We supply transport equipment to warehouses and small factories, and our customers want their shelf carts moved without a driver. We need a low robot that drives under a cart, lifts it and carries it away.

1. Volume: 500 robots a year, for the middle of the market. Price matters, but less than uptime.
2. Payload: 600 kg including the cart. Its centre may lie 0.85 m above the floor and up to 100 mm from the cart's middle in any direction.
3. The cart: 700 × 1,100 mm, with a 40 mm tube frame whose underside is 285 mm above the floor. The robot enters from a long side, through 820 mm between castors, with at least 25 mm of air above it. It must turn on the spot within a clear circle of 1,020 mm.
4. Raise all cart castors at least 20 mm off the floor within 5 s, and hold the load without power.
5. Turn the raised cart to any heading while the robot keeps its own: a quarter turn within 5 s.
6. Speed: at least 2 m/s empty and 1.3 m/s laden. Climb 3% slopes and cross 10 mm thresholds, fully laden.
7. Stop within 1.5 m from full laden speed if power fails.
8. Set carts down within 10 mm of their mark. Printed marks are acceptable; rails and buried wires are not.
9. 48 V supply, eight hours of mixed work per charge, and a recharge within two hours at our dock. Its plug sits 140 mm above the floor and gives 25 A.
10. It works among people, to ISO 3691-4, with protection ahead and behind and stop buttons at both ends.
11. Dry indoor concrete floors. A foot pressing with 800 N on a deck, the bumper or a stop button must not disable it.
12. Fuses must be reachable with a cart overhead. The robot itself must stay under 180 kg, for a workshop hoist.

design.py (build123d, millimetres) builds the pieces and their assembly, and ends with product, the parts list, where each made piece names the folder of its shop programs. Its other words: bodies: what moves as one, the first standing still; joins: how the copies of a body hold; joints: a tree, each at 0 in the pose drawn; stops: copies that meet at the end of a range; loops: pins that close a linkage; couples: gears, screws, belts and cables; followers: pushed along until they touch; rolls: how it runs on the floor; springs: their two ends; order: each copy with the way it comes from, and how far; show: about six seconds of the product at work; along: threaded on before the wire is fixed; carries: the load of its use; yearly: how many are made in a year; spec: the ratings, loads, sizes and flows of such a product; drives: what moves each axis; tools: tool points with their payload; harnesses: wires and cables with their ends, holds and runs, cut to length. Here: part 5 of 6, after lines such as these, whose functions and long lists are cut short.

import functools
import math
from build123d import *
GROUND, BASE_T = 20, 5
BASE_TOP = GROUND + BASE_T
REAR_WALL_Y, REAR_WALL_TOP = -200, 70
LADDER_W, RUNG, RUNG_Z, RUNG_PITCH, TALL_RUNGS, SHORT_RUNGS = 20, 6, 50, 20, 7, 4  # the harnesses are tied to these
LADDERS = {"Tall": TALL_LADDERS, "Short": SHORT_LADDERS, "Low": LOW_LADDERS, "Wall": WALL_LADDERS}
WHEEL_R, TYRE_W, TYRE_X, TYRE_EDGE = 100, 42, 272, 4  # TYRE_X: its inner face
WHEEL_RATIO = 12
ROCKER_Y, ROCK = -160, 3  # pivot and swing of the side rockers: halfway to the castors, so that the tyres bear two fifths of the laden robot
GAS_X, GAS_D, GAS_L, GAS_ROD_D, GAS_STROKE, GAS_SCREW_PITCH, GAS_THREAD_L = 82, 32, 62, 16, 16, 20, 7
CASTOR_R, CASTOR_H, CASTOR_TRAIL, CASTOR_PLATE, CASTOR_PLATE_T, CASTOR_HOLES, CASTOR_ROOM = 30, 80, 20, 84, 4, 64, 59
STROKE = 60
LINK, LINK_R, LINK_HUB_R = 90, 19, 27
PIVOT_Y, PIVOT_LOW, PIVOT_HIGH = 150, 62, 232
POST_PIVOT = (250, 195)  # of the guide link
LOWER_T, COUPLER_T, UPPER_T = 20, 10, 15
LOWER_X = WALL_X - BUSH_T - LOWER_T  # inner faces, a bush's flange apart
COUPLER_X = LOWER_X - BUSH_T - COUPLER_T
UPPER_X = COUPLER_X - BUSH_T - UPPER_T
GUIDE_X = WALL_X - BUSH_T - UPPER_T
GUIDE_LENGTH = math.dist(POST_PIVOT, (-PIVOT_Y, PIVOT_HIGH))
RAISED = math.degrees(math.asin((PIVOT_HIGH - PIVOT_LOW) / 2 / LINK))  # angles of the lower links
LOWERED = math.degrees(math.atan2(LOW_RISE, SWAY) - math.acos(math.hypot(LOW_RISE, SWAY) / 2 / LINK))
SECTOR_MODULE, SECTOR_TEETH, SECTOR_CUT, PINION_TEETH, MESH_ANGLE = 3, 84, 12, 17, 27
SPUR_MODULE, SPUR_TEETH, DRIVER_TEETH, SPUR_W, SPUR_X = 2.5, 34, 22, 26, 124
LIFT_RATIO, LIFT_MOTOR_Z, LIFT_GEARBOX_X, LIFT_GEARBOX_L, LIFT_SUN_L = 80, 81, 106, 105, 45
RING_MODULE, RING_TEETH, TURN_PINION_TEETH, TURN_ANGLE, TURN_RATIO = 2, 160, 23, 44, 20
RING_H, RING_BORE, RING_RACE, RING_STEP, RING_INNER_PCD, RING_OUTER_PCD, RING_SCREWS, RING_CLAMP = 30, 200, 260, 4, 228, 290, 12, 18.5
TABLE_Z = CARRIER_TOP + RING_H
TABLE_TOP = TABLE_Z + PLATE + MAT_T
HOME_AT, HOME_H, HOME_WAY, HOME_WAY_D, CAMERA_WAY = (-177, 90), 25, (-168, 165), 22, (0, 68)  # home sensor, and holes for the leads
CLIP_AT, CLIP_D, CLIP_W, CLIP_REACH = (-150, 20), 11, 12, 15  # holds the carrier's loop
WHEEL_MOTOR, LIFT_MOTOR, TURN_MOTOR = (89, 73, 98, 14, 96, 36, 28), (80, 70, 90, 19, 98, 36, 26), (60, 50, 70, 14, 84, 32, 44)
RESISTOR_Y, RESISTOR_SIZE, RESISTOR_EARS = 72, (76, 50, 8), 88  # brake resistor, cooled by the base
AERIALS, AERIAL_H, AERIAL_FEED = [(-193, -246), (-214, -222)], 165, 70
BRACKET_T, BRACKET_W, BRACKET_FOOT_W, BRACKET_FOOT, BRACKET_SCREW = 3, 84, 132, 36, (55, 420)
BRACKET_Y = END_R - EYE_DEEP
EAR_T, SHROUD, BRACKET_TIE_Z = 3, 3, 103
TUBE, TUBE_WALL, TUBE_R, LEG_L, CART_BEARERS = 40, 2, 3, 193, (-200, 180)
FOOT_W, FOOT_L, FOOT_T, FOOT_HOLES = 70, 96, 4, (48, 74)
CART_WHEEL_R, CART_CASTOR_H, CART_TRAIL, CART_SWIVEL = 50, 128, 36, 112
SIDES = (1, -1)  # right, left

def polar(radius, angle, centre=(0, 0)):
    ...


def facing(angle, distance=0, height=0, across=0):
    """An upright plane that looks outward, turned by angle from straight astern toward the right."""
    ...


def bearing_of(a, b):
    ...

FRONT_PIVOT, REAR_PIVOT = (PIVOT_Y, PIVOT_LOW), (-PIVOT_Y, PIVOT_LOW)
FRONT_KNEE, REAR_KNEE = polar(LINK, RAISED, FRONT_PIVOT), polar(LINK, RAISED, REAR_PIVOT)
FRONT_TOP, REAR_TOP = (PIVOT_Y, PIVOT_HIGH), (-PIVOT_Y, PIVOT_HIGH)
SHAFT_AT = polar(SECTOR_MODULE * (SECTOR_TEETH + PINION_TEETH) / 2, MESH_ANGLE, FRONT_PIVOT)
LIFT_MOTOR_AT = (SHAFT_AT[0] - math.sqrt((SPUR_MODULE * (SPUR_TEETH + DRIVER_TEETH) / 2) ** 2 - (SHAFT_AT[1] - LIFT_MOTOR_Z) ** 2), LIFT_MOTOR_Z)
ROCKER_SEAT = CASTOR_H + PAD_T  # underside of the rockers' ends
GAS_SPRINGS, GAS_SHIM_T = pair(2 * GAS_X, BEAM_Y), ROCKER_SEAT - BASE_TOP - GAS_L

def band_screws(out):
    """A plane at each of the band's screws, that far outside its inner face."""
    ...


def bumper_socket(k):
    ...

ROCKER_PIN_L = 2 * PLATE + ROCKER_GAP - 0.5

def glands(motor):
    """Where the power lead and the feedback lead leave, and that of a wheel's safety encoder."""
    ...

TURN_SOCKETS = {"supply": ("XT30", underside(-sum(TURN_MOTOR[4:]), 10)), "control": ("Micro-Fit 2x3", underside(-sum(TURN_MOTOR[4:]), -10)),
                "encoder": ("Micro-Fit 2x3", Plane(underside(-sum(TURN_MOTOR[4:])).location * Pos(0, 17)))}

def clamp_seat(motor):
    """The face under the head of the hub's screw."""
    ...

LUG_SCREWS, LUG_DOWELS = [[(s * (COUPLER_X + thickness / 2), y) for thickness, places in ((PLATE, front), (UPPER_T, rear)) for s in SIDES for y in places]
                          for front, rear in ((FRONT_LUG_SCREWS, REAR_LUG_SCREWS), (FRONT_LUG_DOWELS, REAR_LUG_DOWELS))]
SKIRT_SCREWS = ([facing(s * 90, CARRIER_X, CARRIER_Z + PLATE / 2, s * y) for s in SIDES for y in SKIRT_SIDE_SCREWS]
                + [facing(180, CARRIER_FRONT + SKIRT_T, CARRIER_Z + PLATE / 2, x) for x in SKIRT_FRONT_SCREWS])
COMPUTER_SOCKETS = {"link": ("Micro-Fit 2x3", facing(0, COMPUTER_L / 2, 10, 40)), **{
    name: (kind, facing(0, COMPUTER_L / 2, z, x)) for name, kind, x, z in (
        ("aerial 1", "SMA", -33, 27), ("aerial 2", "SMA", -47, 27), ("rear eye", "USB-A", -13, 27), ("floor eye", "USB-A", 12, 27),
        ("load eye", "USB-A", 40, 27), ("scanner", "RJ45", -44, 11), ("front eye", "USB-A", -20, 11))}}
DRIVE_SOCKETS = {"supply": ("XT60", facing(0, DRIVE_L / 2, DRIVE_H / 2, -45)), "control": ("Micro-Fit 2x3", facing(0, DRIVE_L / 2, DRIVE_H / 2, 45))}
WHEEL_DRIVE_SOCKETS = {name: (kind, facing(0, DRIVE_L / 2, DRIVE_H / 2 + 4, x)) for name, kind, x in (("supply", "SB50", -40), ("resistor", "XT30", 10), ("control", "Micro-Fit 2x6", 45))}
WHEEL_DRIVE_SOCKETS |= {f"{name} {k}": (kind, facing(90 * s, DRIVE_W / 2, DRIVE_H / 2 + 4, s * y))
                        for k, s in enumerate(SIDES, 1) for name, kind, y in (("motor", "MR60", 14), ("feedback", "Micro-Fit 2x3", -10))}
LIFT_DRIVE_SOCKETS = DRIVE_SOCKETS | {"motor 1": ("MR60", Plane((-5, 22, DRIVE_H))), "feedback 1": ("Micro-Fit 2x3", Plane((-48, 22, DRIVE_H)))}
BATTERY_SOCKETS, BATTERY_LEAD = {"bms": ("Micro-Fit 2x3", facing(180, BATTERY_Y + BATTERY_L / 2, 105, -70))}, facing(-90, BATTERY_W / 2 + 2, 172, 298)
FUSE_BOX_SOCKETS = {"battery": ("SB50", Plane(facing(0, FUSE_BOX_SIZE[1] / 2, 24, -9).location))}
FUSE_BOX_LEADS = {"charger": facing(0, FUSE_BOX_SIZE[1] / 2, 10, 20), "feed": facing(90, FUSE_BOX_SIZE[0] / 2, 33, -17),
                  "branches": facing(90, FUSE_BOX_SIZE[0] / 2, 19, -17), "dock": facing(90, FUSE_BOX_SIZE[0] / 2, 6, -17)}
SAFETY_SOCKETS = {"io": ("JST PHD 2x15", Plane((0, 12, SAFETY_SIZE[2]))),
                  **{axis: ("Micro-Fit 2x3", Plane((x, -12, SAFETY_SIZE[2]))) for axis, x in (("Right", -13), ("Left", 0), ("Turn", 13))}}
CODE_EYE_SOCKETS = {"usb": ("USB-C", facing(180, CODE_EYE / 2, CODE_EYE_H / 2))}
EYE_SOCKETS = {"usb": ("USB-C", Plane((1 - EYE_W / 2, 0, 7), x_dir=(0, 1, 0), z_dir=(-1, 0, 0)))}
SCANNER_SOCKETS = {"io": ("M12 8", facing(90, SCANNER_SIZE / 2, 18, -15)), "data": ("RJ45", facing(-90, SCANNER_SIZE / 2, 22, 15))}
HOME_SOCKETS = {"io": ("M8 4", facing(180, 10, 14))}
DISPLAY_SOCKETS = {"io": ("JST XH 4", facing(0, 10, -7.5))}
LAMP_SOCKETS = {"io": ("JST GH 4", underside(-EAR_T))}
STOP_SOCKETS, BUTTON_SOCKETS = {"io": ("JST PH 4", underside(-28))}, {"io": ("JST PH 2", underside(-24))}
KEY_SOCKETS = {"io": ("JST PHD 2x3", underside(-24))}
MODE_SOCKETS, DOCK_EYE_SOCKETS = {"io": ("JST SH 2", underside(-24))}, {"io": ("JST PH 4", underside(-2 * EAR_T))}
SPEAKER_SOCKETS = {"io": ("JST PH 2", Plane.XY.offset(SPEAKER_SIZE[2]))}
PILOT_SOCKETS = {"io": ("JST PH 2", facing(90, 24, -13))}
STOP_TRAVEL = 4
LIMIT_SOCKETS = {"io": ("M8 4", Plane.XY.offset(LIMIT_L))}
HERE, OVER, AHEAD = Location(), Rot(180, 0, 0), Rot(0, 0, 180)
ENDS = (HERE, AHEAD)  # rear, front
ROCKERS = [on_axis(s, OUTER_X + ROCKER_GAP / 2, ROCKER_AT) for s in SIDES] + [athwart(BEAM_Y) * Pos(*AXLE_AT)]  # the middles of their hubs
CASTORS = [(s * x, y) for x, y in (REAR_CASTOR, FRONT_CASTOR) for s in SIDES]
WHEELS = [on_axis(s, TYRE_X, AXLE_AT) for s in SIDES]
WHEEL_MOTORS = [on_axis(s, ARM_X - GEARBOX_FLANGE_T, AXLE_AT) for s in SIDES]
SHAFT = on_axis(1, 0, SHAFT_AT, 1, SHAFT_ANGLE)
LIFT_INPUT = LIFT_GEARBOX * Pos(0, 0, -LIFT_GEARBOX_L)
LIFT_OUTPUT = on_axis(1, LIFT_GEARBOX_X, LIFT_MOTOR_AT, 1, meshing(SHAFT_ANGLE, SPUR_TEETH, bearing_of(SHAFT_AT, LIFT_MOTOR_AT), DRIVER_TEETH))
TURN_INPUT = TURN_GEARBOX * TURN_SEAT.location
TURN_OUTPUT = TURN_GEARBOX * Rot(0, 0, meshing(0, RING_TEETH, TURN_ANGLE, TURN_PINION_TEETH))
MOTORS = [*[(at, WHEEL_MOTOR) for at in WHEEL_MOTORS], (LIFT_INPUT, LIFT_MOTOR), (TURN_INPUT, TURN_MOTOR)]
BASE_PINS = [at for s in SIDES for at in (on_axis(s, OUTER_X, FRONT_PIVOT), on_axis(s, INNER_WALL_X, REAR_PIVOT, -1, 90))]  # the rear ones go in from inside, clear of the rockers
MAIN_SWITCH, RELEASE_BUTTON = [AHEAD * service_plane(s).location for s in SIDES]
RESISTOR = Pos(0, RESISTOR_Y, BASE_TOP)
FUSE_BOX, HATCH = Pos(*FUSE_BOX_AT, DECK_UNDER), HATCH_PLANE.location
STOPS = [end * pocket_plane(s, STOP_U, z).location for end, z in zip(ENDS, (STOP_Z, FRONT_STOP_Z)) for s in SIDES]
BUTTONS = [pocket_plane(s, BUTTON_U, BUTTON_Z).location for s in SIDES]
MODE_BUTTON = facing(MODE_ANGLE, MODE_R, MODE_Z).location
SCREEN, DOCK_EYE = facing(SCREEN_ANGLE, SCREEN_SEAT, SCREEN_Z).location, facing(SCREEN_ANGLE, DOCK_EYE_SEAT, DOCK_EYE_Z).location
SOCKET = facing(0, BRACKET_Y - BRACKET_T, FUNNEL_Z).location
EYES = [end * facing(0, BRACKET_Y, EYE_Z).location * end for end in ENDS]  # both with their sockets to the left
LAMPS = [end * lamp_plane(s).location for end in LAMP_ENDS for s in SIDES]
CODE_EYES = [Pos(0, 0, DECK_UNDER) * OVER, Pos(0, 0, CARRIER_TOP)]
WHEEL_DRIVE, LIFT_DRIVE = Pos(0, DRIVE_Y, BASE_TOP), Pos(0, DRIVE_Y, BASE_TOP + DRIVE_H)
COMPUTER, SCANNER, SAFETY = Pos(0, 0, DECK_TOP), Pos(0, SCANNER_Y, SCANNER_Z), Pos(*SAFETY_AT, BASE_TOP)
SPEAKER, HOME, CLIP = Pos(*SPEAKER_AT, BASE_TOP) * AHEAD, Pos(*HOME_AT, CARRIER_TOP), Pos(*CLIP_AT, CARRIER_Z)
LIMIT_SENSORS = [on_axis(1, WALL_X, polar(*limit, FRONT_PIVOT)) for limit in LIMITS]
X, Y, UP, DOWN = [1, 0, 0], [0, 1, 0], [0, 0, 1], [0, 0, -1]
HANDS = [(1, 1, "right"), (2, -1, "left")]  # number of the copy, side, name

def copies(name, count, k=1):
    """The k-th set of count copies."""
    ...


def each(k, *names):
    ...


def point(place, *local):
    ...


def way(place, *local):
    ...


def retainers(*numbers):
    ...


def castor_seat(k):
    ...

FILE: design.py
CART_PARTS = ["Cart frame-1", "Cart deck-1", *[copy for k in (1, 2) for copy in each(k, "Fixed castor", "Swivel castor", "End rail", "Side rail")],
              *[copy for k in range(1, 5) for copy in each(k, "Cart hub", "Cart tyre", "Rail clamp")]]
CARRIER_EAR_SCREWS = copies("Ear screw with nylon patch", 2, 2) + copies("Ear screw with nylon patch", 4, 3)
BODIES = {
    "chassis": ["Base plate-1"],
    "cross rocker": ["Cross beam-1", "Rocker hub-3", *copies("Rocker bush", 2, 3), *castor_seat(3), *castor_seat(4)],
    "lift rotor": each(1, "Lift rotor", "Lift sun shaft") + ["Clamp screw-3"],
    "drive gear": each(1, "Lift output shaft", "Drive gear"),
    "pinion shaft": each(1, "Pinion shaft", "Spur key", "Spur gear") + [c for k in (1, 2) for c in each(k, "Pinion key", "Lift pinion", "Shaft washer", "Shaft screw with thread lock", "Bearing inner ring")],
    "carrier": [*each(1, "Carrier", "Guard", "Ring inner race", "Turn gearbox", "Turn stator", "Turn brake", "Turn encoder", "Home sensor", "Cable clip", "Clip screw with thread lock"), "Code camera-2",
                *copies("Front lug", 2), *copies("Rear lug", 2), *copies("Link pin", 2, 2), *copies("Guide pin", 2), *retainers(*range(7, 13)),
                *copies("Lug screw with thread lock", 8), *copies("Guard screw with thread lock", 3), *copies("Ring screw with thread lock", RING_SCREWS), *copies("Ring dowel", 2), *copies("Turn gearbox screw with thread lock", 4),
                *copies("Motor screw with thread lock", 4, 4), *CARRIER_EAR_SCREWS, *copies("Lug dowel", len(LUG_DOWELS)), *each(1, "Turntable guard", "Carrier grommet", "Skirt"),
                *copies("Skirt screw with thread lock", len(SKIRT_SCREWS))],
    "turn rotor": each(1, "Turn rotor", "Turn sun shaft") + ["Clamp screw-4"],
    "turn pinion": each(1, "Turn output shaft", "Turntable pinion", "Gear washer", "Gear screw with thread lock"),
    "turntable": [*each(1, "Load plate", "Ring gear", "Home target with thread lock"), *copies("Plate screw with thread lock", RING_SCREWS), *copies("Grip mat", 4)],
    "cart": CART_PARTS + copies("Crate", 6),
}
for k, s, hand in HANDS:
    front, rear = 2 * k - 1, 2 * k
    BODIES |= {
        f"{hand} rocker": [*each(k, "Rocker arm", "Rocker hub", "Upper spring seat", "Wheel gearbox", "Wheel stator", "Wheel brake", "Wheel encoder"), *copies("Rocker bush", 2, k),
                           *castor_seat(k), *copies("Wheel gearbox screw with thread lock", 8, k), *copies("Motor screw with thread lock", 4, k)],
        f"{hand} wheel": [*each(k, "Wheel hub", "Wheel rim", "Tyre", "Wheel disc"), *copies("Hub screw with thread lock", 8, k), *copies("Disc screw with nylon patch", 6, k)],
        f"{hand} rotor": each(k, "Wheel rotor", "Wheel sun shaft", "Clamp screw"),
        f"{hand} sector": [f"Sector link-{k}", *each(front, "Link hub", "Knee pin"), *copies("Base bush", 2, front), *retainers(2 + front)],
        f"{hand} lower link": [f"Lower link-{k}", *each(rear, "Link hub", "Knee pin"), *copies("Base bush", 2, rear), *retainers(2 + rear)],
        f"{hand} front link": [f"Upper link-{front}", *copies("Link bush", 2, front)],
        f"{hand} rear link": [f"Upper link-{rear}", *copies("Link bush", 2, rear)],
        f"{hand} coupler": [f"Coupler-{k}", *copies("Coupler bush", 2, k)],
        f"{hand} guide": [f"Guide link-{k}", *copies("Guide bush", 2, k)],
        f"{hand} gas rod": [f"Gas spring rod-{k}"],
    }
for k in range(1, 5):
    BODIES |= {f"castor {k}": [f"Castor fork-{k}"], f"castor wheel {k}": [f"Castor wheel-{k}"], f"stop {k}": [f"Stop head-{k}"]}


def hinge(moves, on, at, axis=X, name=None, **words):
    return {"name": name or moves, "type": "hinge", "on": on, "moves": moves, "at": list(at), "axis": axis, **words}


LIFT_RANGE = round(LOWERED - RAISED, 2)  # from sensor to sensor; the end stops stand beyond it
JOINTS, LOOPS = [], []
for k, s, hand in HANDS:
    lower, upper, coupler, guide = [s * (x + t / 2) for x, t in ((LOWER_X, LOWER_T), (UPPER_X, UPPER_T), (COUPLER_X, COUPLER_T), (GUIDE_X, UPPER_T))]
    JOINTS += [
        hinge(f"{hand} rocker", "chassis", point(ROCKERS[k - 1]), range=[-ROCK, ROCK], holds_by="load"),
        hinge(f"{hand} wheel", f"{hand} rocker", point(WHEELS[k - 1], 0, 0, TYRE_W / 2)),
        hinge(f"{hand} rotor", f"{hand} rocker", point(WHEEL_MOTORS[k - 1])),
        hinge(f"{hand} sector", "chassis", (lower, *FRONT_PIVOT), name="lift" if s > 0 else None, range=[LIFT_RANGE, 0]),
        hinge(f"{hand} lower link", "chassis", (lower, *REAR_PIVOT)),
        hinge(f"{hand} front link", f"{hand} sector", (upper, *FRONT_KNEE)),
        hinge(f"{hand} rear link", f"{hand} lower link", (upper, *REAR_KNEE)),
        hinge(f"{hand} coupler", f"{hand} sector", (coupler, *FRONT_KNEE)),
        hinge(f"{hand} guide", "chassis", (guide, *POST_PIVOT)),
        {"name": f"{hand} gas rod", "type": "slide", "on": "chassis", "moves": f"{hand} gas rod", "at": [*GAS_SPRINGS[k - 1], ROCKER_SEAT], "axis": DOWN, "range": [0, GAS_STROKE]},
    ]
    LOOPS += [{"between": [f"{hand} coupler", f"{hand} lower link"], "at": [coupler, *REAR_KNEE], "axis": X},
              {"between": [f"{hand} rear link", "carrier"], "at": [upper, *REAR_TOP], "axis": X},
              {"between": [f"{hand} guide", "carrier"], "at": [guide, *REAR_TOP], "axis": X}]
LOOPS.append({"between": ["left front link", "carrier"], "at": [-UPPER_X - UPPER_T / 2, *FRONT_TOP], "axis": X})

JOINTS += [
    hinge("carrier", "right front link", (UPPER_X + UPPER_T / 2, *FRONT_TOP)),
    hinge("pinion shaft", "chassis", point(SHAFT)),
    hinge("drive gear", "chassis", point(LIFT_OUTPUT)),
    hinge("lift rotor", "chassis", point(LIFT_INPUT)),
    hinge("turntable", "carrier", (0, 0, TABLE_Z), UP),
    hinge("turn pinion", "carrier", point(TURN_OUTPUT), UP),
    hinge("turn rotor", "carrier", point(TURN_INPUT)),
    hinge("cross rocker", "chassis", point(ROCKERS[2]), Y, range=[-ROCK, ROCK], holds_by="load"),
    # The cart has no guide: it lies on the mats, and stays on its castors when the plate sinks from under it
    {"name": "cart", "type": "slide", "on": "turntable", "moves": "cart", "at": [0, 0, TABLE_TOP], "axis": UP, "range": [0, STROKE], "loose": True},
]
for k, ((x, y), rocker, stop) in enumerate(zip(CASTORS, ("right", "left", "cross", "cross"), STOPS), 1):
    JOINTS += [hinge(f"castor {k}", f"{rocker} rocker", (x, y, CASTOR_H - 8), UP),
               hinge(f"castor wheel {k}", f"castor {k}", (x, y - CASTOR_TRAIL, CASTOR_R)),
               {"name": f"stop {k}", "type": "slide", "on": "chassis", "moves": f"stop {k}", "at": point(stop), "axis": way(stop, *DOWN), "range": [0, STOP_TRAVEL]}]

COUPLES = [
    *[{"follows": f"{hand} rotor", "drive": f"{hand} wheel", "ratio": -WHEEL_RATIO, "between": each(k, "Wheel sun shaft", "Wheel hub"), "unit": True} for k, _, hand in HANDS],
    {"follows": "pinion shaft", "drive": "lift", "ratio": -SECTOR_TEETH / PINION_TEETH, "between": ["Lift pinion-1", "Sector link-1"]},
    {"follows": "left sector", "drive": "pinion shaft", "ratio": -PINION_TEETH / SECTOR_TEETH, "between": ["Sector link-2", "Lift pinion-2"]},
    {"follows": "drive gear", "drive": "pinion shaft", "ratio": -SPUR_TEETH / DRIVER_TEETH, "between": ["Drive gear-1", "Spur gear-1"]},
    {"follows": "lift rotor", "drive": "drive gear", "ratio": LIFT_RATIO, "between": ["Lift sun shaft-1", "Lift output shaft-1"], "unit": True},
    {"follows": "turn pinion", "drive": "turntable", "ratio": -RING_TEETH / TURN_PINION_TEETH, "between": ["Turntable pinion-1", "Ring gear-1"]},
    {"follows": "turn rotor", "drive": "turn pinion", "ratio": TURN_RATIO, "between": ["Turn sun shaft-1", "Turn output shaft-1"], "unit": True},
]


def join(kind, host, *others):
    return [[other, host, kind] for other in others]


STANDING = [*copies("Battery rail", 2), *copies("Band lug", 16), *copies("End lug", 4), "Dock stay-1", *copies("Rear post", 4), *copies("Front post", 2), *copies("Tread post", 4),
            *copies("Deck post", 6), *copies("Stop stay", 4), *copies("Spring seat", 2), *[copy for kind in ("Tall", "Short", "Low") for copy in copies(f"{kind} ladder", len(LADDERS[kind]))]]
# Welds are MAG fillets, with legs of WELD_LEG on walls, cheeks and ribs and of 3 on thinner pieces. Tabs, posts and ladders are plug welded from below, and ground flush.
# Free of weld: the sectors' ways (inside the side walls from y 175 on, and behind the front wall's thinned ends), the battery's side of its rails, and the base
# between the beam cheeks' wings. Those joints are welded from the other side; for that the side walls run on past the front wall.
# Bushes and dowels are drawn at their holes' size, without the oversize that they are sold with
JOINS = [
    *join("weld", "Base plate-1", *copies("Side wall", 2), *copies("Inner wall", 2), "Front wall-1", "Rear wall-1", *copies("Rocker cheek", 2), *copies("Beam cheek", 2), *copies("Rocker rib", 4), *STANDING),
    *join("weld", "Rocker rib-3", "Front wall-1", "Beam cheek-1"), *join("weld", "Rocker rib-4", *copies("Beam cheek", 2)),
    *join("weld", "Rear wall-1", "Wall ladder-1"), *join("glue", "Rear shell-1", "Hatch frame-1"),
    *join("weld", "Cross beam-1", "Rocker hub-3", *copies("Castor pad", 2, 2)), *join("press", "Rocker hub-3", *copies("Rocker bush", 2, 3)),
    *join("press", "Pinion shaft-1", *copies("Bearing inner ring", 2)), *join("press", "Carrier-1", *copies("Ring dowel", 2)),
    *join("press", "Motor bracket-1", "Needle bearing-1"), *join("press", "Gear support-1", "Needle bearing-2"), *join("glue", "Base plate-1", "Floor glass-1"),
    *join("snap", "Carrier-1", "Carrier grommet-1"),
    *join("glue", "Load plate-1", *copies("Grip mat", 4)), *[each(k, f"{axis} sun shaft", f"{axis} rotor") + ["clamp"] for axis, k in (("Wheel", 1), ("Wheel", 2), ("Lift", 1), ("Turn", 1))],
    *join("rests", "Cart deck-1", *copies("Crate", 2)), *[[f"Crate-{k + 2}", f"Crate-{k}", "rests"] for k in range(1, 5)],
]
for (k, _, hand), cover in zip(HANDS, ("Rear shell-1", "Front shell-1")):
    front, rear = 2 * k - 1, 2 * k
    JOINS += [
        *join("weld", f"Side wall-{k}", "Front wall-1", "Rear wall-1"), *join("weld", *each(k, "Rocker rib", "Side wall", "Rocker cheek")),
        *join("weld", *each(k, "Rocker arm", "Rocker hub", "Castor pad", "Upper spring seat")), *join("overmould", *each(k, "Wheel rim", "Tyre")),
        *join("press", f"Rocker hub-{k}", *copies("Rocker bush", 2, k)), *join("snap", *each(k, "Side wall", "Wall grommet")),
        *join("weld", f"Rear post-{k + 2}", f"Panel stay-{k}"), *join("weld", f"Tread post-{k}", f"Panel stay-{k + 2}"),
        *join("weld", f"Sector link-{k}", f"Link hub-{front}"), *join("weld", f"Lower link-{k}", f"Link hub-{rear}"),
        *join("press", f"Link hub-{front}", *copies("Base bush", 2, front)), *join("press", f"Link hub-{rear}", *copies("Base bush", 2, rear)),
        *join("press", f"{hand.title()} bearing block-1", f"Bearing outer ring-{k}"), *join("press", f"Side wall-{k}", f"Link pin-{k}"),
        *join("press", f"Sector link-{k}", f"Knee pin-{front}"), *join("press", f"Lower link-{k}", f"Knee pin-{rear}"),
        *join("press", *BODIES[f"{hand} front link"]), *join("press", *BODIES[f"{hand} rear link"]),
        *join("press", *BODIES[f"{hand} coupler"]), *join("press", *BODIES[f"{hand} guide"]),
        *join("press", f"Front lug-{k}", f"Link pin-{k + 2}", f"Lug dowel-{k}"), *join("press", *each(k, "Rear lug", "Guide pin"), *copies("Lug dowel", 2, k + 1)),
        *join("snap", *each(k, "Bumper rail", "Bumper")), *join("glue", cover, *each(k, "Right lens", "Left lens")),
    ]


# ================================================================ order of assembly
def put(what, origin=None, travel=40, **words):
    step = {"put": [what] if isinstance(what, str) else list(what), **words}
    return step | {"from": list(origin), "travel": travel} if origin else step


def group(name, first, *steps):
    return {"group": name, "steps": [put(first), *steps]}


def fit_motor(axis, k, number):
    """The motor goes into its gearbox, its screws follow along the corners of its case, and the hub is clamped."""
    place, motor = MOTORS[number - 1]
    return [put(each(k, *[f"{axis} {part}" for part in ("stator", "rotor", "brake", "encoder")]), way(place, *DOWN)),
            put(copies("Motor screw with thread lock", 4, number), way(place, *DOWN), 180), put(f"Clamp screw-{number}", way(place * clamp_seat(motor).location, *UP), 90)]


def fit_castors(*numbers):
    return [step for k in numbers for step in (put(each(k, "Castor plate", "Castor fork", "Castor wheel"), DOWN, 60),
                                               put(copies("Castor screw with thread lock", 4, k), DOWN, 90))]


def lower_link_group(name, link, n, s):
    out, inward = [s, 0, 0], [-s, 0, 0]
    return group(name, link, put(f"Link hub-{n}", inward), put(f"Base bush-{2 * n - 1}", out), put(f"Base bush-{2 * n}", inward), put(f"Knee pin-{n}", out, 60))


def fit_base_pin(n):
    return put(f"Base pin-{n}", path=[way(BASE_PINS[n - 1], 0, 0, ROCKER_PIN_L + 3), [0, 0, HIGH]])


def retain(origin, *numbers):
    return [put([f"{name}-{k}" for k in numbers], origin, 8) for name in ("Shim", "Circlip")]


def fit_button(place, nut, *parts):
    return [put(parts, way(place, *UP), 60), put(nut, way(place, *DOWN), 30)]


def fit_eye(k):
    return [put(each(k, "Depth camera", "Camera glass"), way(EYES[k - 1], *UP)), put(copies("Camera screw with thread lock", 2, k), way(EYES[k - 1], *DOWN))]


def fit_lamps(k):
    return [step for n, side in ((2 * k - 1, "Right"), (2 * k, "Left")) for step in (
        put(f"{side} lens-{k}", way(LAMPS[n - 1], *DOWN)), put(f"LED bar-{n}", way(LAMPS[n - 1], *DOWN)), put(copies("Lamp screw", 2, n), way(LAMPS[n - 1], *DOWN)))]


LEFT, AFT, HIGH = [-1, 0, 0], [0, -1, 0], 260
# Chassis, rockers and lower links are welded, reamed and coated before anything goes onto them.
# A cradle holds the four feet of the lift drive while it is lowered, and a gauge holds the lugs upright for the carrier.
ORDER = [
    put("Base plate-1"), put(copies("Side wall", 2) + copies("Inner wall", 2), UP),
    put(["Front wall-1", "Rear wall-1"], UP, HIGH), put([*copies("Rocker cheek", 2), *copies("Beam cheek", 2), "Wall ladder-1"], UP, HIGH),
    put(copies("Rocker rib", 4), UP, HIGH), put(STANDING, UP, HIGH), put(copies("Panel stay", 4), UP), put("Floor glass-1", UP, HIGH),
    *[step for k, s, hand in HANDS for step in (lower_link_group(f"{hand} lower link", f"Lower link-{k}", 2 * k, s), put(f"@{hand} lower link", UP, HIGH), fit_base_pin(2 * k))],
    put(copies("Standoff", 12), UP, HIGH), put(["Control board-1", "Power board-1"], UP, HIGH), put(copies("Board screw with nylon patch", 8), UP, HIGH),
    *[put(f"{name} lid-1", path=[[0, 0, 70], [-2.3 * s, 0, 0], [0, 0, HIGH]]) for name, s in zip(("Control", "Power"), SIDES)],
    put(copies("Lid screw with nylon patch", 4), UP, HIGH), *[put(f"Keeper screw with thread lock-{3 + 2 * k}", [-s, 0, 0], 15) for k, s, _ in HANDS],
    put(copies("Gas spring shim", 2), UP, 100), *[put(each(k, "Gas spring", "Gas spring rod"), UP, 100) for k in (1, 2)], put(copies("Gas spring screw with thread lock", 4), DOWN),
    *[group(f"{hand} bearing", f"{hand.title()} bearing block-1", put(each(k, "Bearing outer ring", "Bearing inner ring"), [s, 0, 0])) for k, s, hand in HANDS],
    group("gear support", "Gear support-1", put("Needle bearing-2", X)),
    group("lift motor", "Motor bracket-1", put("Needle bearing-1", X), put(each(1, "Lift gearbox", "Lift sun shaft", "Lift output shaft"), LEFT, 60),
          put(copies("Lift gearbox screw with thread lock", 4), X), *fit_motor("Lift", 1, 3), put("Drive gear-1", X, 60), put("@gear support", X)),
    group("lift drive", "Pinion shaft-1", put("Spur key-1", way(SHAFT, *X)), put("Spur gear-1", X, 110),
          *[step for k, s, hand in HANDS for step in (put(f"@{hand} bearing", [s, 0, 0], 60), put(f"Pinion key-{k}", way(SHAFT, *X)), put(f"Lift pinion-{k}", [s, 0, 0]))],
          put("@lift motor", [0, *polar(1, bearing_of(SHAFT_AT, LIFT_MOTOR_AT))])),
    group("cross rocker", "Cross beam-1", put("Rocker hub-3", Y), put(copies("Castor pad", 2, 2), DOWN), put("Rocker bush-5", Y), put("Rocker bush-6", AFT)),
    put("@cross rocker", UP, HIGH), put("Rocker pin-3", Y, 65), put("Keeper screw with thread lock-3", Y),
    put("@lift drive", UP, HIGH), *[put(f"{name}-{k}", [s, 0, 0], 20) for k, s, _ in HANDS for name in ("Shaft washer", "Shaft screw with thread lock")],
    *[put(copies(f"{name} screw with thread lock", 2, k), path=[[0, 45, 0], [aside, 0, 0], [0, 0, -HIGH]])
      for name, k, aside in (("Wall", 1, -20), ("Wall", 2, 20), ("Short wall", 1, 50), ("Short wall", 2, 7))], *fit_castors(3, 4),
    put("Gear hood-1", UP, HIGH), put(copies("Ear screw with nylon patch", 2, 7), UP, HIGH),
]
for k, s, hand in HANDS:
    front, rear, out, inward = 2 * k - 1, 2 * k, [s, 0, 0], [-s, 0, 0]
    ORDER += [
        lower_link_group(f"{hand} sector", f"Sector link-{k}", front, s), put(f"@{hand} sector", path=[[0, *polar(-10, MESH_ANGLE)], [0, -25, 0], [0, 0, HIGH]]), fit_base_pin(front),
        put(f"Keeper screw with thread lock-{3 + front}", out), put(f"Wall grommet-{k}", out), put(copies("End stop", 2, k), inward), put(copies("End stop screw with thread lock", 2, k), inward),
        put(f"Nip guard-{k}", UP, 100), put(copies("Nip guard screw", 2, k), out),
        group(f"{hand} wheel", f"Wheel rim-{k}", put(f"Tyre-{k}", in_place="poured")),
        group(f"{hand} rocker", f"Rocker arm-{k}", put(f"Rocker hub-{k}", inward), put(each(k, "Castor pad", "Upper spring seat"), DOWN), *fit_castors(k), put(f"Rocker bush-{front}", out), put(f"Rocker bush-{rear}", inward),
              put(each(k, "Wheel gearbox", "Wheel hub", "Wheel sun shaft"), inward, 80), put(copies("Wheel gearbox screw with thread lock", 8, k), inward),
              *fit_motor("Wheel", k, k), put(f"@{hand} wheel", out, 60), put(copies("Hub screw with thread lock", 8, k), out),
              put(f"Wheel disc-{k}", out), put(copies("Disc screw with nylon patch", 6, k), out)),
        put(f"Rocker spring-{k}", UP, 100), put(f"@{hand} rocker", UP, HIGH), put(f"Rocker pin-{k}", out, 65), put(f"Keeper screw with thread lock-{k}", out),
    ]
ORDER += [put(copies("Limit sensor", 2), X), put(copies("Sensor nut", 2), X)]
for k, s, hand in HANDS:
    front, rear, out, inward = 2 * k - 1, 2 * k, [s, 0, 0], [-s, 0, 0]
    ORDER += [
        *[group(f"{hand} {link}", BODIES[f"{hand} {link}"][0], put(BODIES[f"{hand} {link}"][1:], out)) for link in ("coupler", "front link", "rear link")],
        group(f"{hand} guide", f"Guide link-{k}", put(f"Guide bush-{front}", out), put(f"Guide bush-{rear}", inward)),
        group(f"{hand} rear lug", f"Rear lug-{k}", put(copies("Lug dowel", 2, k + 1), UP), put(f"Guide pin-{k}", out)),
        group(f"{hand} front lug", f"Front lug-{k}", put(f"Lug dowel-{k}", UP), put(f"Link pin-{k + 2}", out), put(f"@{hand} front link", inward), *retain(inward, 6 + k)),
        put(f"@{hand} coupler", inward), put(f"@{hand} front lug", inward),
        put(f"@{hand} guide", UP, 100), put(f"Link pin-{k}", out), put(f"@{hand} rear lug", inward), put(f"@{hand} rear link", inward),
        *retain(inward, k, 2 + front, 2 + rear, 8 + k), *retain(out, 10 + k),
    ]
ORDER += [
    put(["Wheel drive-1", "Brake resistor-1", "Safety controller-1", "Speaker-1", *copies("Aerial", 2)], UP, HIGH),
    put("Lift drive-1", UP, HIGH), put([*copies("Drive screw", 4), *copies("Ear screw with nylon patch", 4, 2), *copies("Ear screw with nylon patch", 2, 8)], UP, HIGH),
    group("deck", "Computer deck-1", put("Code camera-1", DOWN), put(copies("Ear screw with nylon patch", 2), DOWN)),
    put("@deck", UP, HIGH), put(copies("Deck screw with thread lock", 4), UP), put("Computer-1", UP, HIGH), put(copies("Computer screw with thread lock", 4), UP, 60),
    group("dock bracket", "Socket bracket-1", *fit_eye(1), put("Charge socket-1", Y), put(copies("Socket screw with thread lock", 4), Y)),
    group("scanner bracket", "Scanner bracket-1", *fit_eye(2), put("Scanner-1", UP), put(copies("Scanner screw with thread lock", 4), DOWN, 20)),
    put("@dock bracket", UP, HIGH), put("@scanner bracket", UP, HIGH), put(copies("Bracket screw with thread lock", 4), UP, HIGH),
    put("Fuse box-1", UP, 100), put(copies("Fuse box screw with nylon patch", 2), UP, 100),
    put("Battery-1", UP, HIGH), put(copies("Battery screw with thread lock", 4), UP, HIGH),
    group("carrier", "Carrier-1", put(each(1, "Turn gearbox", "Turn sun shaft", "Turn output shaft"), DOWN), put(copies("Turn gearbox screw with thread lock", 4), UP),
          *fit_motor("Turn", 1, 4), put(copies("Ring dowel", 2), UP), put(["Ring inner race-1", "Ring gear-1"], UP), put(copies("Ring screw with thread lock", RING_SCREWS), UP, 50),
          put("Turntable pinion-1", UP), put("Gear washer-1", UP), put("Gear screw with thread lock-1", UP),
          put(["Code camera-2", *each(1, "Home sensor", "Turntable guard", "Carrier grommet")], UP), put(CARRIER_EAR_SCREWS, UP), put(["Guard-1", "Cable clip-1"], DOWN),
          put([*copies("Guard screw with thread lock", 3), "Clip screw with thread lock-1"], DOWN, 60), put("Skirt-1", DOWN, 110),
          *[put(copies("Skirt screw with thread lock", 3, k), side, 15) for k, side in enumerate((X, LEFT, Y), 1)]),
    group("display panel", "Display panel-1", put(["Display-1", "Dock sensor-1"], way(SCREEN, *DOWN)), put(copies("Display screw", 6), way(SCREEN, *DOWN)),
          *fit_button(STOPS[0], "Panel nut-1", *each(1, "Stop switch", "Stop head")), *fit_button(BUTTONS[0], "Panel nut-5", "Push button-1")),
    group("switch panel", "Switch panel-1", *fit_button(STOPS[1], "Panel nut-2", *each(2, "Stop switch", "Stop head")),
          *fit_button(BUTTONS[1], "Panel nut-6", "Push button-2"), *fit_button(MODE_BUTTON, "Mode nut-1", "Mode button-1")),
    group("front fascia", "Front fascia-1", *[step for k in (3, 4) for step in fit_button(STOPS[k - 1], *each(k, "Panel nut", "Stop switch", "Stop head"))],
          *fit_button(MAIN_SWITCH, "Panel nut-7", "Main switch-1"), *fit_button(RELEASE_BUTTON, "Panel nut-8", "Brake release button-1")),
    *[step for panel, side, screws in (("Charge panel-1", AFT, [1]), ("@display panel", AFT, [2, 3]), ("@switch panel", AFT, [4, 5]), ("@front fascia", Y, [6, 7, 8, 9]))
      for step in (put(panel, side, 100), put([f"Panel screw with nylon patch-{n}" for n in screws], UP))],
]
for k, end in enumerate(ENDS, 1):
    ORDER += [put(f"Band-{k}", way(end, *AFT), 400), put(f"Bumper rail-{k}", way(end, *AFT), 400),
              *[put(screw, way(end * plane.location, *UP), 15)
                for screw, plane in zip(copies("Rail screw with nylon patch", 8, k) + copies("Band screw with nylon patch", 2, k), band_screws(0))],
              put(f"Bumper-{k}", way(end, *AFT), 400)]
ORDER += [
    put("@carrier", UP, 120), put(copies("Lug screw with thread lock", 8), UP),
    group("rear shell", "Rear shell-1", *fit_lamps(1), put("Hatch frame-1", way(HATCH, *DOWN))), group("front shell", "Front shell-1", *fit_lamps(2)),
    put("Tread plate-1", UP, 100), put("@rear shell", UP, HIGH), put("@front shell", UP, HIGH), put(copies("Shell screw with nylon patch", 6) + copies("Tread screw with nylon patch", 4), UP),
    put("Hatch-1", way(HATCH, *UP)), put(copies("Hatch screw with nylon patch", 2), way(HATCH, *UP)),
    group("load plate", "Load plate-1", put("Home target with thread lock-1", DOWN), put(copies("Grip mat", 4), UP)), put("@load plate", UP), put(copies("Plate screw with thread lock", RING_SCREWS), UP),
    put(CART_PARTS, UP, 400), *[put(copies("Crate", 2, k), UP, 500) for k in (1, 2, 3)],  # in use the robot drives under the cart
]


# ================================================================ wiring
# Rails:  VBAT 48 V (54.8 full), 47 A from the battery, on 16 mm2 behind its 80 A fuse. Its hand plug, a 50 A main fuse and all branch fuses are in the fuse box, behind the hatch.
#         CHARGE 25 A from the dock, on 6 mm2, through a 30 A fuse and contactor K3. It feeds the converter too, which wakes a flat robot.
#         WHEELS 36 A (10 mm2, fuse 40 A), LIFT 15 A (AWG12, 20 A) and TURN 8 A (AWG16, 10 A) branch from DRIVES, behind the DC contactors K1 and K2 in series.
#         The lift runs only at a standstill. The wheels' peak, 84 A for a second at most, is within the slow fuses' curves.
#         Above 57 V the wheel drive's chopper turns braking energy into heat ("Brake resistor").
#         +24V, 5 A from the power board's converter (fuse 5 A), which limits at 7 A. On the control board each branch has a resettable fuse: BRANCHES.
# Key:    one pole opens the pack's contactor (MAIN), one stops the converter (KEY), and one cuts +24V_KEY, which feeds the safety controller and every coil.
#         So with the key out K1, K2 and K3 are open and all logic is dead, on a live dock too.
# Motors: both wheel motors with their brakes and encoders on the wheel drive ("Right motor", "Left motor" and their "feedback" cables);
#         the lift motor, brake and encoder on the lift drive ("Lift motor", "Lift feedback"); the turntable's drive is built in ("Carrier").
# Stop:   four buttons in series on two channels ("Rear", "Front"), both bumpers and the scanner's outputs go to the safety controller ("Safety").
#         SAFE_OK falls and the motors brake; at a standstill, or if they lag their ramp, SAFE_A and SAFE_B take the torque off and close the brakes,
#         and COIL_A and COIL_B drop K1 and K2. A restart needs MIRROR, through the mirror contacts of K1, K2 and K4; then K1 and the
#         precharge relay K4 close, K2 follows after 0.6 s, and K4 opens.
# Fields: the safety encoders of both wheels and of the turntable are wired straight to the safety controller, which checks the wheels' against the drive's
#         own tracks and the turntable's against the home sensor. From these and the lift's sensors it picks one of six field sets (two of FIELD_1 to 4):
#         lowered, under a cart, lifted along, lifted across, bend, and plate turning. It limits the speed to 2.3 m/s lowered, 1.5 m/s lifted,
#         0.5 m/s2 sideways in laden bends, 0.3 m/s under a cart, and 0.1 m/s in reverse. The wheel drive holds laden acceleration to 0.6 m/s2. The lifted plate turns at 24 degrees a second at most,
#         0.3 m/s at the cart's legs, inside a field that encloses their orbit; the robot drives on only with the plate square to it.
# Rescue: the release button has a fuse of its own. It opens the wheel brakes while it is held, from the battery or from a hand charger in the charge socket.
# Others: limit and home sensors, buttons, lamps, speaker, display, dock sensor and pilot on the control board; cameras, scanner data and aerials on the computer.
BRANCHES = {"+24V_WHEELS": 1.85, "+24V_PC": 1.85, "+24V_LIFT": 1.1, "+24V_TURN": 0.75, "+24V_SAFE": 0.75, "+24V_FRONT": 0.75, "+24V_REAR": 0.5,
            "+24V_LOGIC": 0.2, "+24V_RESCUE": 0.2}  # amps that each fuse holds; it trips at twice that
SERVO_NETS, LAMP_NETS = ("GND", "CAN_H", "CAN_L", "SAFE_A", "SAFE_B"), ("RED", "GREEN", "BLUE")
COIL_NETS, SPEED_NETS, FIELD_NETS = ("COIL_A", "COIL_B", "PRECHARGE", "MIRROR"), ("RIGHT_A", "RIGHT_B", "LEFT_A", "LEFT_B"), ("FIELD_1", "FIELD_2", "FIELD_3", "FIELD_4")
LINK_NETS = ("+24V", "GND", "KEY_A", "KEY_B", *COIL_NETS, "+24V", "GND", "DOCK_SENSE", "BATTERY_SENSE", "CHARGE_ON", "+24V_KEY", "BUS_SENSE")


def sensor(supply, output):
    """The pins of an M8 socket to IEC 60947-5-2."""
    return supply, None, "GND", output


# The control board's connectors: the units on each, with their nets pin by pin. A PASS net goes from one stop button straight to the next.
UNITS = {
    "J1": {"power board": LINK_NETS},
    "J2": {"safety": ("+24V_KEY", "GND", "TEST_A", "TEST_B", "STOP_A", "STOP_B", "EDGE_REAR", "EDGE_FRONT", "OSSD_A", "OSSD_B", "SAFE_A", "SAFE_B", "RESTART", "SAFE_OK",
                      *COIL_NETS, *SPEED_NETS, *FIELD_NETS, "LIFT_DOWN", "LIFT_UP", "HOME")},
    "J3": {"wheel drive": ("+24V_WHEELS", *SERVO_NETS, *SPEED_NETS, "RELEASE", "GND"), "lift drive": ("+24V_LIFT", *SERVO_NETS)},
    "J4": {"turn control": ("+24V_TURN", *SERVO_NETS), "home": sensor("+24V_TURN", "HOME")},
    "J5": {"computer": ("+24V_PC", "GND", "CAN_H", "CAN_L", "SCREEN_IN", "SCREEN_OUT")},
    "J6": {"bms": ("CAN_H", "CAN_L", "GND", "WAKE", "MAIN_A", "MAIN_B")},
    "J7": {"right stop": ("TEST_A", "TEST_B", "PASS_A", "PASS_B"), "left stop": ("PASS_A", "PASS_B", "LOOP_A", "LOOP_B"), "power button": ("WAKE", "GND"),
           "restart button": ("+24V_REAR", "RESTART"), "mode button": ("+24V_REAR", "MODE"), "display": ("+24V_REAR", "GND", "SCREEN_IN", "SCREEN_OUT"),
           "dock sensor": ("+24V_REAR", "GND", "DOCK_TX", "DOCK_RX"), "bumper": ("EDGE_REAR", "GND"), "pilot": ("PILOT", "DOCKED"),
           **dict.fromkeys(("right lamp", "left lamp"), ("+24V_REAR", *LAMP_NETS))},
    "J8": {"right stop": ("LOOP_A", "LOOP_B", "PASS_C", "PASS_D"), "left stop": ("PASS_C", "PASS_D", "STOP_A", "STOP_B"), "bumper": ("EDGE_FRONT", "GND"),
           "scanner": ("+24V_FRONT", "OSSD_A", "GND", "OSSD_B", *FIELD_NETS), "lower limit": sensor("+24V_FRONT", "LIFT_DOWN"), "upper limit": sensor("+24V_FRONT", "LIFT_UP"),
           "speaker": ("+24V_FRONT", "HORN"), **dict.fromkeys(("right lamp", "left lamp"), ("+24V_FRONT", *LAMP_NETS))},
    "J9": {"main switch": ("MAIN_A", "MAIN_B", "KEY_A", "KEY_B", "+24V_SAFE", "+24V_KEY"), "release": ("+24V_RESCUE", "RELEASE")},
}
PINS = {ref: [(unit, pin, net) for unit, nets in units.items() for pin, net in enumerate(nets, 1) if net and not net.startswith("PASS")] for ref, units in UNITS.items()}
FINE_WIRES = {"bumper": "AWG28", "mode button": "AWG28"}  # their plugs are small enough to pass an 8 mm hole


def colour(net):
    return {"GND": "black", "CAN_H": "yellow", "CAN_L": "green"}.get(net, "red" if net[0] == "+" else "orange" if net[-2] == "_" else "white")


def signal_wires(ref, size, amps, end="board"):
    passing = {}
    for unit, nets in UNITS[ref].items():
        for pin, net in enumerate(nets, 1):
            if net and net.startswith("PASS"):
                passing.setdefault(net, []).append(f"{unit}.{pin}")
    return ([[net, f"{end}.{k}", f"{unit}.{pin}", f"{FINE_WIRES.get(unit, size)} {colour(net)}", amps if net[0] == "+" or net == "GND" else 0.1]
             for k, (unit, pin, net) in enumerate(PINS[ref], 1)]
            + [[net, *ends, f"{size} {colour(net)}", 0.1] for net, ends in passing.items()])


def supply_wires(net, start, end, size, amps):
    return [["GND", f"{start}.1", f"{end}.1", f"{size} black silicone", amps], [net, f"{start}.2", f"{end}.2", f"{size} red silicone", amps]]


def header(board, ref, **words):
    return {"board": f"{board} board-1", "ref": ref, **words}


def plug(copy, place, socket, **words):
    mouth = place * socket[1].offset(SHROUD).location
    return {"on": copy, "by": socket[0], "at": point(mouth), "out": way(mouth, *UP), "row": way(mouth, *X), **words}


def lead(copy, place, plane):
    return {"on": copy, "by": "lead", "at": point(place * plane.location), "out": way(place * plane.location, *UP), "row": way(place * plane.location, *X)}


def tie(kind, k, rung, side, bundle):
    """A tie on a rung of a ladder, on the side that the ladder faces (1) or on the other."""
    x, y, angle = LADDERS[kind][k - 1]
    place = Pos(x, y, (REAR_WALL_TOP - GROUND) * (kind == "Wall")) * facing(angle, side * (BASE_T + bundle + 0.4) / 2, RUNG_Z + (rung - 1) * RUNG_PITCH).location
    return {"tie": f"{kind} ladder-{k}", "at": point(place), "along": way(place, *X)}


def bracket_tie(copy, end, bundle):
    return {"tie": copy, "at": point(end * facing(0, BRACKET_Y - BRACKET_T - (bundle + 0.4) / 2, BRACKET_TIE_Z).location), "along": X}


def covered(cover, *via):
    return {"via": list(via), "cover": cover}


def harness(name, after, ends, runs, holds=None, **content):
    return {"name": name, "after": after, "ends": ends, "holds": holds or {}, "runs": runs, **content}


def ready_made(kind, d, start, end, amps):
    return [{"kind": kind, "d": d, "from": start, "to": end, "amps": amps}]


def motor_leads(name, axis, k, place, drive, sockets, power_run, feedback_run):
    cores = [(net, str(pin), str(pin), hue, amps) for pin, (net, hue, amps) in enumerate((
        ("5V", "red", 0.1), ("0V", "blue", 0.1), ("DATA_P", "green", 0.02), ("DATA_N", "yellow", 0.02), ("BRAKE_P", "brown", 0.63), ("BRAKE_N", "white", 0.63)), 1)]
    power, feedback, *_ = glands(WHEEL_MOTOR if axis == "Wheel" else LIFT_MOTOR)
    return [harness(f"{name} motor", "Drive screw-1", {"motor": lead(f"{axis} stator-{k}", place, power), "drive": plug(f"{axis} drive-1", drive, sockets[f"motor {k}"], keyed=LABEL)},
                    [covered("orange braid", "motor", *power_run, "drive")],
                    wires=[[f"{name.upper()}_{phase}", f"motor.{pin}", f"drive.{pin}", f"AWG14 {hue} silicone", 19] for pin, phase, hue in zip((1, 2, 3), "UVW", ("brown", "black", "grey"))]),
            harness(f"{name} feedback", "Drive screw-1", {"motor": lead(f"{axis} encoder-{k}", place, feedback), "drive": plug(f"{axis} drive-1", drive, sockets[f"feedback {k}"], keyed=LABEL)},
                    [["motor", *feedback_run, "drive"]],
                    cables=[{"kind": "6x0.14 screened robot cable", "d": 5, "from": "motor", "to": "drive", "cores": [[f"{name.upper()}_{net}", *rest] for net, *rest in cores]}])]


def encoder_cable(axis, start):
    cores = zip(("SUPPLY", "RETURN", "SIN_P", "SIN_N", "COS_P", "COS_N"), ("brown", "white", "green", "yellow", "grey", "pink"))
    return [{"kind": "6x0.14 screened robot cable", "d": 5, "from": start, "to": "safety",
             "cores": [[f"{axis.upper()}_{net}", str(pin), str(pin), hue, 0.1] for pin, (net, hue) in enumerate(cores, 1)]}]


def monitor(port):
    return plug("Safety controller-1", SAFETY, SAFETY_SOCKETS[port], keyed=LABEL)


def fuse_box(name):
    return lead("Fuse box-1", FUSE_BOX, FUSE_BOX_LEADS[name])


def computer(port):
    return plug("Computer-1", COMPUTER, COMPUTER_SOCKETS[port], keyed=LABEL)


LABEL = "numbered sleeve, and the length of its lead"
HARNESSES = [
    harness("Battery", "Battery screw with thread lock-1", {"battery": lead("Battery-1", HERE, BATTERY_LEAD), "box": plug("Fuse box-1", FUSE_BOX, FUSE_BOX_SOCKETS["battery"], keyed=LABEL)},
            [["battery", 185, [-240, -302, 170], "box"]], wires=supply_wires("VBAT", "battery", "box", "16 mm2", 47)),
    harness("Charge", "Battery screw with thread lock-1", {"box": fuse_box("charger"), "socket": lead("Charge socket-1", SOCKET, facing(-90, 24, -13))},
            [["box", 210, [-240, -275, 145], [-185, -315, 145], "a", 170, [-130, -425, 145], "socket"]], {"a": tie("Tall", 4, 6, -1, 11.2)},
            wires=supply_wires("CHARGE", "box", "socket", "6 mm2", 25)),
    harness("Feed", "Battery screw with thread lock-1", {"box": fuse_box("feed"), "board": header("Power", "J1", out=UP)},
            [["box", 86, "a", 190, [-90, -196, 138], "board"]], {"a": tie("Tall", 11, 6, 1, 15.6)}, wires=supply_wires("VBAT", "box", "board", "16 mm2", 47)),
    harness("Branches", "Battery screw with thread lock-1", {"box": fuse_box("branches"), **{name: header("Power", ref, out=UP) for name, ref in (("drives", "J7"), ("lift", "J8"), ("turn", "J9"))}},
            [["box", 88, "a", 110, [-115, -180, 120], "fork"], ["fork", 93, "drives"], ["fork", 100, "lift"], ["fork", 125, [-35, -118, 100], "turn"]],
            {"a": tie("Tall", 11, 5, 1, 15.6), "fork": {"at": [-85, -145, 118], "along": [0.7, 0.7, 0]}},
            wires=[["DRIVES", "drives.1", "box.1", "16 mm2 red silicone", 44], ["WHEELS", "box.2", "drives.2", "10 mm2 orange silicone", 36],
                   ["LIFT", "box.3", "lift.1", "AWG12 blue silicone", 15], ["TURN", "box.4", "turn.1", "AWG16 grey silicone", 8]]),
    harness("Dock feed", "Battery screw with thread lock-1", {"box": fuse_box("dock"), "board": header("Power", "J2", out=UP), "converter": header("Power", "J10", out=UP)},
            [["box", 95, "a", 120, [-138, -175, 100], "board"], ["a", 140, [-122, -170, 98], "converter"]], {"a": tie("Tall", 11, 4, 1, 11.8)},
            wires=supply_wires("CHARGING", "box", "board", "6 mm2", 25) + [["FROM_BATTERY", "box.3", "converter.1", "AWG18 brown silicone", 3]]),
    harness("Right safety encoder", "Battery screw with thread lock-1", {"motor": lead("Wheel encoder-1", WHEEL_MOTORS[0], glands(WHEEL_MOTOR)[2]), "safety": monitor("Right")},
            [["motor", 175, [75, -135, 118], "a", 125, [165, -205, 170], "safety"]], {"a": tie("Wall", 1, 3, 1, 5)}, cables=encoder_cable("Right", "motor")),
    harness("Left safety encoder", "Battery screw with thread lock-1", {"motor": lead("Wheel encoder-2", WHEEL_MOTORS[1], glands(WHEEL_MOTOR)[2]), "safety": monitor("Left")},
            [["motor", 165, [-75, -125, 95], "a", 135, "b", 160, [175, -200, 165], "safety"]], {"a": tie("Tall", 7, 3, 1, 5), "b": tie("Wall", 1, 2, 1, 5)}, cables=encoder_cable("Left", "motor")),
    harness("Wheel supply", "Drive screw-1", {"board": header("Power", "J3", out=UP), "drive": plug("Wheel drive-1", WHEEL_DRIVE, WHEEL_DRIVE_SOCKETS["supply"], keyed=LABEL)},
            [["board", 90, "a", 105, "drive"]], {"a": tie("Short", 2, 3, 1, 13.2)}, wires=supply_wires("WHEELS", "board", "drive", "10 mm2", 36)),
    harness("Lift supply", "Drive screw-1", {"board": header("Power", "J4"), "drive": plug("Lift drive-1", LIFT_DRIVE, DRIVE_SOCKETS["supply"])},
            [["board", 85, "a", 110, "drive"]], {"a": tie("Short", 2, 2, -1, 9.2)}, wires=supply_wires("LIFT", "board", "drive", "AWG12", 15)),
    harness("Brake resistor", "Drive screw-1", {"resistor": lead("Brake resistor-1", RESISTOR, Plane((10, -18, RESISTOR_SIZE[2]))),
                                                "drive": plug("Wheel drive-1", WHEEL_DRIVE, WHEEL_DRIVE_SOCKETS["resistor"])},
            [["resistor", 65, "drive"]], wires=[[f"CHOPPER_{k}", f"resistor.{k}", f"drive.{k}", "AWG16 white silicone", 7] for k in (1, 2)]),
    *motor_leads("Right", "Wheel", 1, WHEEL_MOTORS[0], WHEEL_DRIVE, WHEEL_DRIVE_SOCKETS, [170, [145, 145, 58]], [130, [115, 115, 62]]),
    *motor_leads("Left", "Wheel", 2, WHEEL_MOTORS[1], WHEEL_DRIVE, WHEEL_DRIVE_SOCKETS, [185, [-145, 145, 72]], [155, [-115, 118, 80]]),
    *motor_leads("Lift", "Lift", 1, LIFT_INPUT, LIFT_DRIVE, LIFT_DRIVE_SOCKETS, [160, [-43, 218, 165]], [180, [-95, 218, 165]]),
    harness("Link", "Lid screw with nylon patch-1", {"board": header("Control", "J1"), "power board": header("Power", "J6")}, [["board", 200, [0, -98, 85], [-80, -92, 85], "power board"]], wires=signal_wires("J1", "AWG20", 2.5)),
    harness("Safety", "Battery screw with thread lock-1", {"board": header("Control", "J2"), "safety": monitor("io")},
            [["board", 155, [160, -185, 132], "safety"]], wires=signal_wires("J2", "AWG26", 0.3)),
    harness("Drive control", "Drive screw-1", {"board": header("Control", "J3"), "wheel drive": plug("Wheel drive-1", WHEEL_DRIVE, WHEEL_DRIVE_SOCKETS["control"], keyed=LABEL),
                                               "lift drive": plug("Lift drive-1", LIFT_DRIVE, DRIVE_SOCKETS["control"], keyed=LABEL)},
            [covered("twisted", "board", 95, "a"), covered("twisted", "a", 120, "wheel drive"), covered("twisted", "a", 120, "lift drive")],
            {"a": tie("Short", 1, 2, -1, 8.6)}, wires=signal_wires("J3", "AWG22", 1.4)),
    harness("Computer", "Computer screw with thread lock-1", {"board": header("Control", "J5"), "computer": computer("link")}, [covered("twisted", "board", 135, "computer")],
            wires=signal_wires("J5", "AWG22", 1.3)),
    harness("Battery data", "Battery screw with thread lock-1", {"board": header("Control", "J6"), "bms": plug("Battery-1", HERE, BATTERY_SOCKETS["bms"])},
            [covered("twisted", "board", 80, "bms")], wires=signal_wires("J6", "AWG24", 0.1)),
    harness("Floor camera", "Computer screw with thread lock-1", {"computer": computer("floor eye"), "camera": plug("Code camera-1", CODE_EYES[0], CODE_EYE_SOCKETS["usb"])},
            [["computer", 91, "camera"]], cables=ready_made("USB cable", 3.5, "computer", "camera", 0.6)),
    harness("Rear camera", "Battery screw with thread lock-1", {"computer": computer("rear eye"), "camera": plug("Depth camera-1", EYES[0], EYE_SOCKETS["usb"])},
            [["computer", 305, [-60, -110, 145], [-140, -150, 125], [-152, -200, 90], "a", 130, "b", 130, [-125, -440, 82], "camera"]], {"a": tie("Tall", 2, 4, 1, 4), "b": tie("Tall", 4, 3, 1, 4)},
            cables=ready_made("USB cable", 4, "computer", "camera", 0.4)),

    harness("Front data", "Battery screw with thread lock-1", {"usb": computer("front eye"), "ethernet": computer("scanner"), "camera": plug("Depth camera-2", EYES[1], EYE_SOCKETS["usb"]),
                                              "scanner": plug("Scanner-1", SCANNER, SCANNER_SOCKETS["data"])},
            [["usb", 160, [-45, -95, 125], "a"], ["ethernet", 150, [-62, -92, 130], "a"],
             ["a", 145, "b", 215, [-226, 92, 52], "c", 130, "d", 205, [-215, 350, 128], "e", 85, "camera"], ["d", 250, [-220, 340, 145], [-130, 385, 150], "scanner"]],
            {"a": tie("Short", 2, 4, -1, 8.5), "b": tie("Low", 2, 1, 1, 8.5), "c": tie("Short", 4, 2, 1, 8.5), "d": tie("Tall", 6, 5, 1, 8.5), "e": tie("Tall", 9, 4, 1, 4)},
            cables=ready_made("USB cable", 4, "usb", "camera", 0.4) + ready_made("Cat6", 4.5, "ethernet", "scanner", 0.02)),
    harness("Aerials", "Battery screw with thread lock-1", {**{f"port {k}": computer(f"aerial {k}") for k in (1, 2)}, **{
        f"aerial {k}": lead(f"Aerial-{k}", Pos(*AERIALS[k - 1], BASE_TOP), facing(angle, 5.7, AERIAL_FEED)) for k, angle in ((1, 180), (2, 120))}},
            [["port 1", 245, [-110, -110, 135], [-145, -180, 92], "a"], ["port 2", 235, [-125, -105, 135], [-147, -178, 88], "a"], ["a", 50, "aerial 1"], ["a", 46, "aerial 2"]],
            {"a": tie("Tall", 11, 3, 1, 5.6)}, cables=[cable for k in (1, 2) for cable in ready_made("coax", 2.8, f"port {k}", f"aerial {k}", 0.1)]),
    harness("Carrier", "Lug screw with thread lock-1", {"board": header("Control", "J4"), "power board": header("Power", "J5"), "computer": computer("load eye"),
                                       "turn supply": plug("Turn encoder-1", TURN_INPUT, TURN_SOCKETS["supply"]), "turn control": plug("Turn encoder-1", TURN_INPUT, TURN_SOCKETS["control"], keyed=LABEL),
                                       "camera": plug("Code camera-2", CODE_EYES[1], CODE_EYE_SOCKETS["usb"]), "home": plug("Home sensor-1", HOME, HOME_SOCKETS["io"]),
                                       "turn encoder": plug("Turn encoder-1", TURN_INPUT, TURN_SOCKETS["encoder"], keyed=LABEL), "safety": monitor("Turn")},
            [covered("twisted", "board", 155, "a"), ["power board", 190, [10, -115, 115], [38, -135, 150], "a"], ["computer", 100, "a"],
             covered("braid", "a", 280, [-105, -115, 200], "clip"), ["clip", 160, "turn supply"], covered("twisted", "clip", 155, "turn control"),
             ["clip", 220, [-85, 70, 235], [-25, 72, 228], [0, 72, 255], "camera"], ["clip", 215, [-160, 140, 232], [*HOME_WAY, 260], "home"],
             ["safety", 170, [185, -205, 185], "b", 130, "a"], ["clip", 160, "turn encoder"]],
            {"a": tie("Tall", 7, 7, 1, CLIP_D), "b": tie("Wall", 1, 4, 1, 5), "clip": {"by": "Cable clip-1", "at": point(CLIP, CLIP_REACH, 0, -CLIP_D / 2 - 2.1), "along": Y}},
            wires=signal_wires("J4", "AWG22 flex", 0.5) + supply_wires("TURN", "power board", "turn supply", "AWG16", 8),
            cables=ready_made("USB flex robot cable", 3.5, "computer", "camera", 0.6) + encoder_cable("Turn", "turn encoder")),
    harness("Rear", "Bracket screw with thread lock-1", {
        "board": header("Control", "J7"), "display": plug("Display-1", SCREEN, DISPLAY_SOCKETS["io"]), "dock sensor": plug("Dock sensor-1", DOCK_EYE, DOCK_EYE_SOCKETS["io"]),
        "mode button": plug("Mode button-1", MODE_BUTTON, MODE_SOCKETS["io"]), "bumper": plug("Bumper-1", HERE, bumper_socket(0)),
        "pilot": plug("Charge socket-1", SOCKET, PILOT_SOCKETS["io"]),
        **{f"{hand} stop": plug(f"Stop switch-{k}", STOPS[k - 1], STOP_SOCKETS["io"]) for k, _, hand in HANDS},
        **{f"{hand} lamp": plug(f"LED bar-{k}", LAMPS[k - 1], LAMP_SOCKETS["io"]) for k, _, hand in HANDS},
        **{f"{name} button": plug(f"Push button-{k}", BUTTONS[k - 1], BUTTON_SOCKETS["io"]) for k, name in ((1, "power"), (2, "restart"))}},
        [covered("braid", "board", 180, [158, -195, 130], "a", 135, "b", 220, [135, -420, 65], [80, -432, 75], "c", 190, [-120, -425, 105], "d"),
         ["a", 160, "right stop"], ["a", 160, "power button"], ["a", 155, "right lamp"], ["a", 155, [220, -295, 152], "e", 155, [300, -222, 100], [298, -216, 55], "bumper"],
         ["b", 95, [145, -415, 100], "display"], ["b", 105, "dock sensor"], ["c", 80, "mode button"], ["c", 110, [55, -432, 120], "pilot"],
         ["d", 90, [-180, -345, 122], "left stop"], ["d", 135, [-195, -325, 130], "restart button"], covered("sleeve", "d", 205, [-210, -305, 160], "left lamp")],
        {"a": tie("Tall", 1, 6, 1, 7), "b": tie("Tall", 3, 4, 1, 6), "c": bracket_tie("Socket bracket-1", HERE, 5), "d": tie("Tall", 4, 4, -1, 4.4), "e": tie("Tall", 10, 6, -1, 1.9)},
        wires=signal_wires("J7", "AWG26", 0.2)),
    harness("Front", "Bracket screw with thread lock-1", {
        "board": header("Control", "J8"), "keys": header("Control", "J9"), "scanner": plug("Scanner-1", SCANNER, SCANNER_SOCKETS["io"]), "speaker": plug("Speaker-1", SPEAKER, SPEAKER_SOCKETS["io"]),
        "bumper": plug("Bumper-2", AHEAD, bumper_socket(1)), "main switch": plug("Main switch-1", MAIN_SWITCH, KEY_SOCKETS["io"]),
        "release": plug("Brake release button-1", RELEASE_BUTTON, BUTTON_SOCKETS["io"]),
        **{f"{hand} stop": plug(f"Stop switch-{5 - k}", STOPS[4 - k], STOP_SOCKETS["io"]) for k, _, hand in HANDS},
        **{f"{hand} lamp": plug(f"LED bar-{5 - k}", LAMPS[4 - k], LAMP_SOCKETS["io"]) for k, _, hand in HANDS},
        **{f"{name} limit": plug(f"Limit sensor-{k}", LIMIT_SENSORS[k - 1], LIMIT_SOCKETS["io"], keyed=LABEL) for k, name in ((1, "lower"), (2, "upper"))}},
        [covered("braid", "board", 95, "a", 130, "b", 220, [226, 92, 52], "c", 145, "d", 215, [210, 345, 140], "e", 145, "f", 140, "g", 210, [-215, 355, 155], "h"),
         ["keys", 145, [88, -84, 80], [58, -62, 64], "a"], ["c", 65, "lower limit"], ["c", 100, "upper limit"], ["c", 92, "bumper"], ["e", 75, "release"], ["g", 70, "main switch"],
         ["d", 143, [215, 325, 125], "right stop"], ["d", 125, [225, 310, 155], "right lamp"],
         covered("sleeve", "d", 240, [170, 365, 145], "scanner"), ["g", 140, [-172, 365, 122], [-185, 342, 117], "left stop"], ["h", 120, [-250, 270, 160], "left lamp"], ["h", 90, "speaker"]],
        {"a": tie("Short", 1, 1, 1, 7.4), "b": tie("Low", 1, 1, 1, 7.4), "c": tie("Short", 3, 1, 1, 7.4), "d": tie("Tall", 5, 5, 1, 6.5), "e": tie("Tall", 8, 5, 1, 5),
         "f": bracket_tie("Scanner bracket-1", AHEAD, 4.6), "g": tie("Tall", 9, 5, -1, 4.6), "h": tie("Tall", 6, 6, -1, 3.6)},
        wires=signal_wires("J8", "AWG26", 0.2) + signal_wires("J9", "AWG26", 0.4, "keys")),
]


# ================================================================ the product
def lift_drop(angle):
    """How far the carrier has sunk when the lower links have turned by angle: its rear pivot lies where the upper link and the guide link meet."""
    knee = polar(LINK, RAISED + angle, REAR_PIVOT)
    span = math.dist(knee, POST_PIVOT)
    apart = math.degrees(math.acos((LINK ** 2 + span ** 2 - GUIDE_LENGTH ** 2) / (2 * LINK * span)))
    return PIVOT_HIGH - polar(LINK, bearing_of(knee, POST_PIVOT) + apart, knee)[1]


CART_AIR = TABLE_TOP + TUBE - LEG_L - FOOT_T - CART_CASTOR_H  # under the carried cart's wheels
SETTING_DOWN = [{"move": {"lift": angle, "cart": round(max(0, lift_drop(angle) - CART_AIR), 2)}, "seconds": 0.3, "steady": True}
                for angle in (0, -8, -17, -22, -27, LIFT_RANGE)]
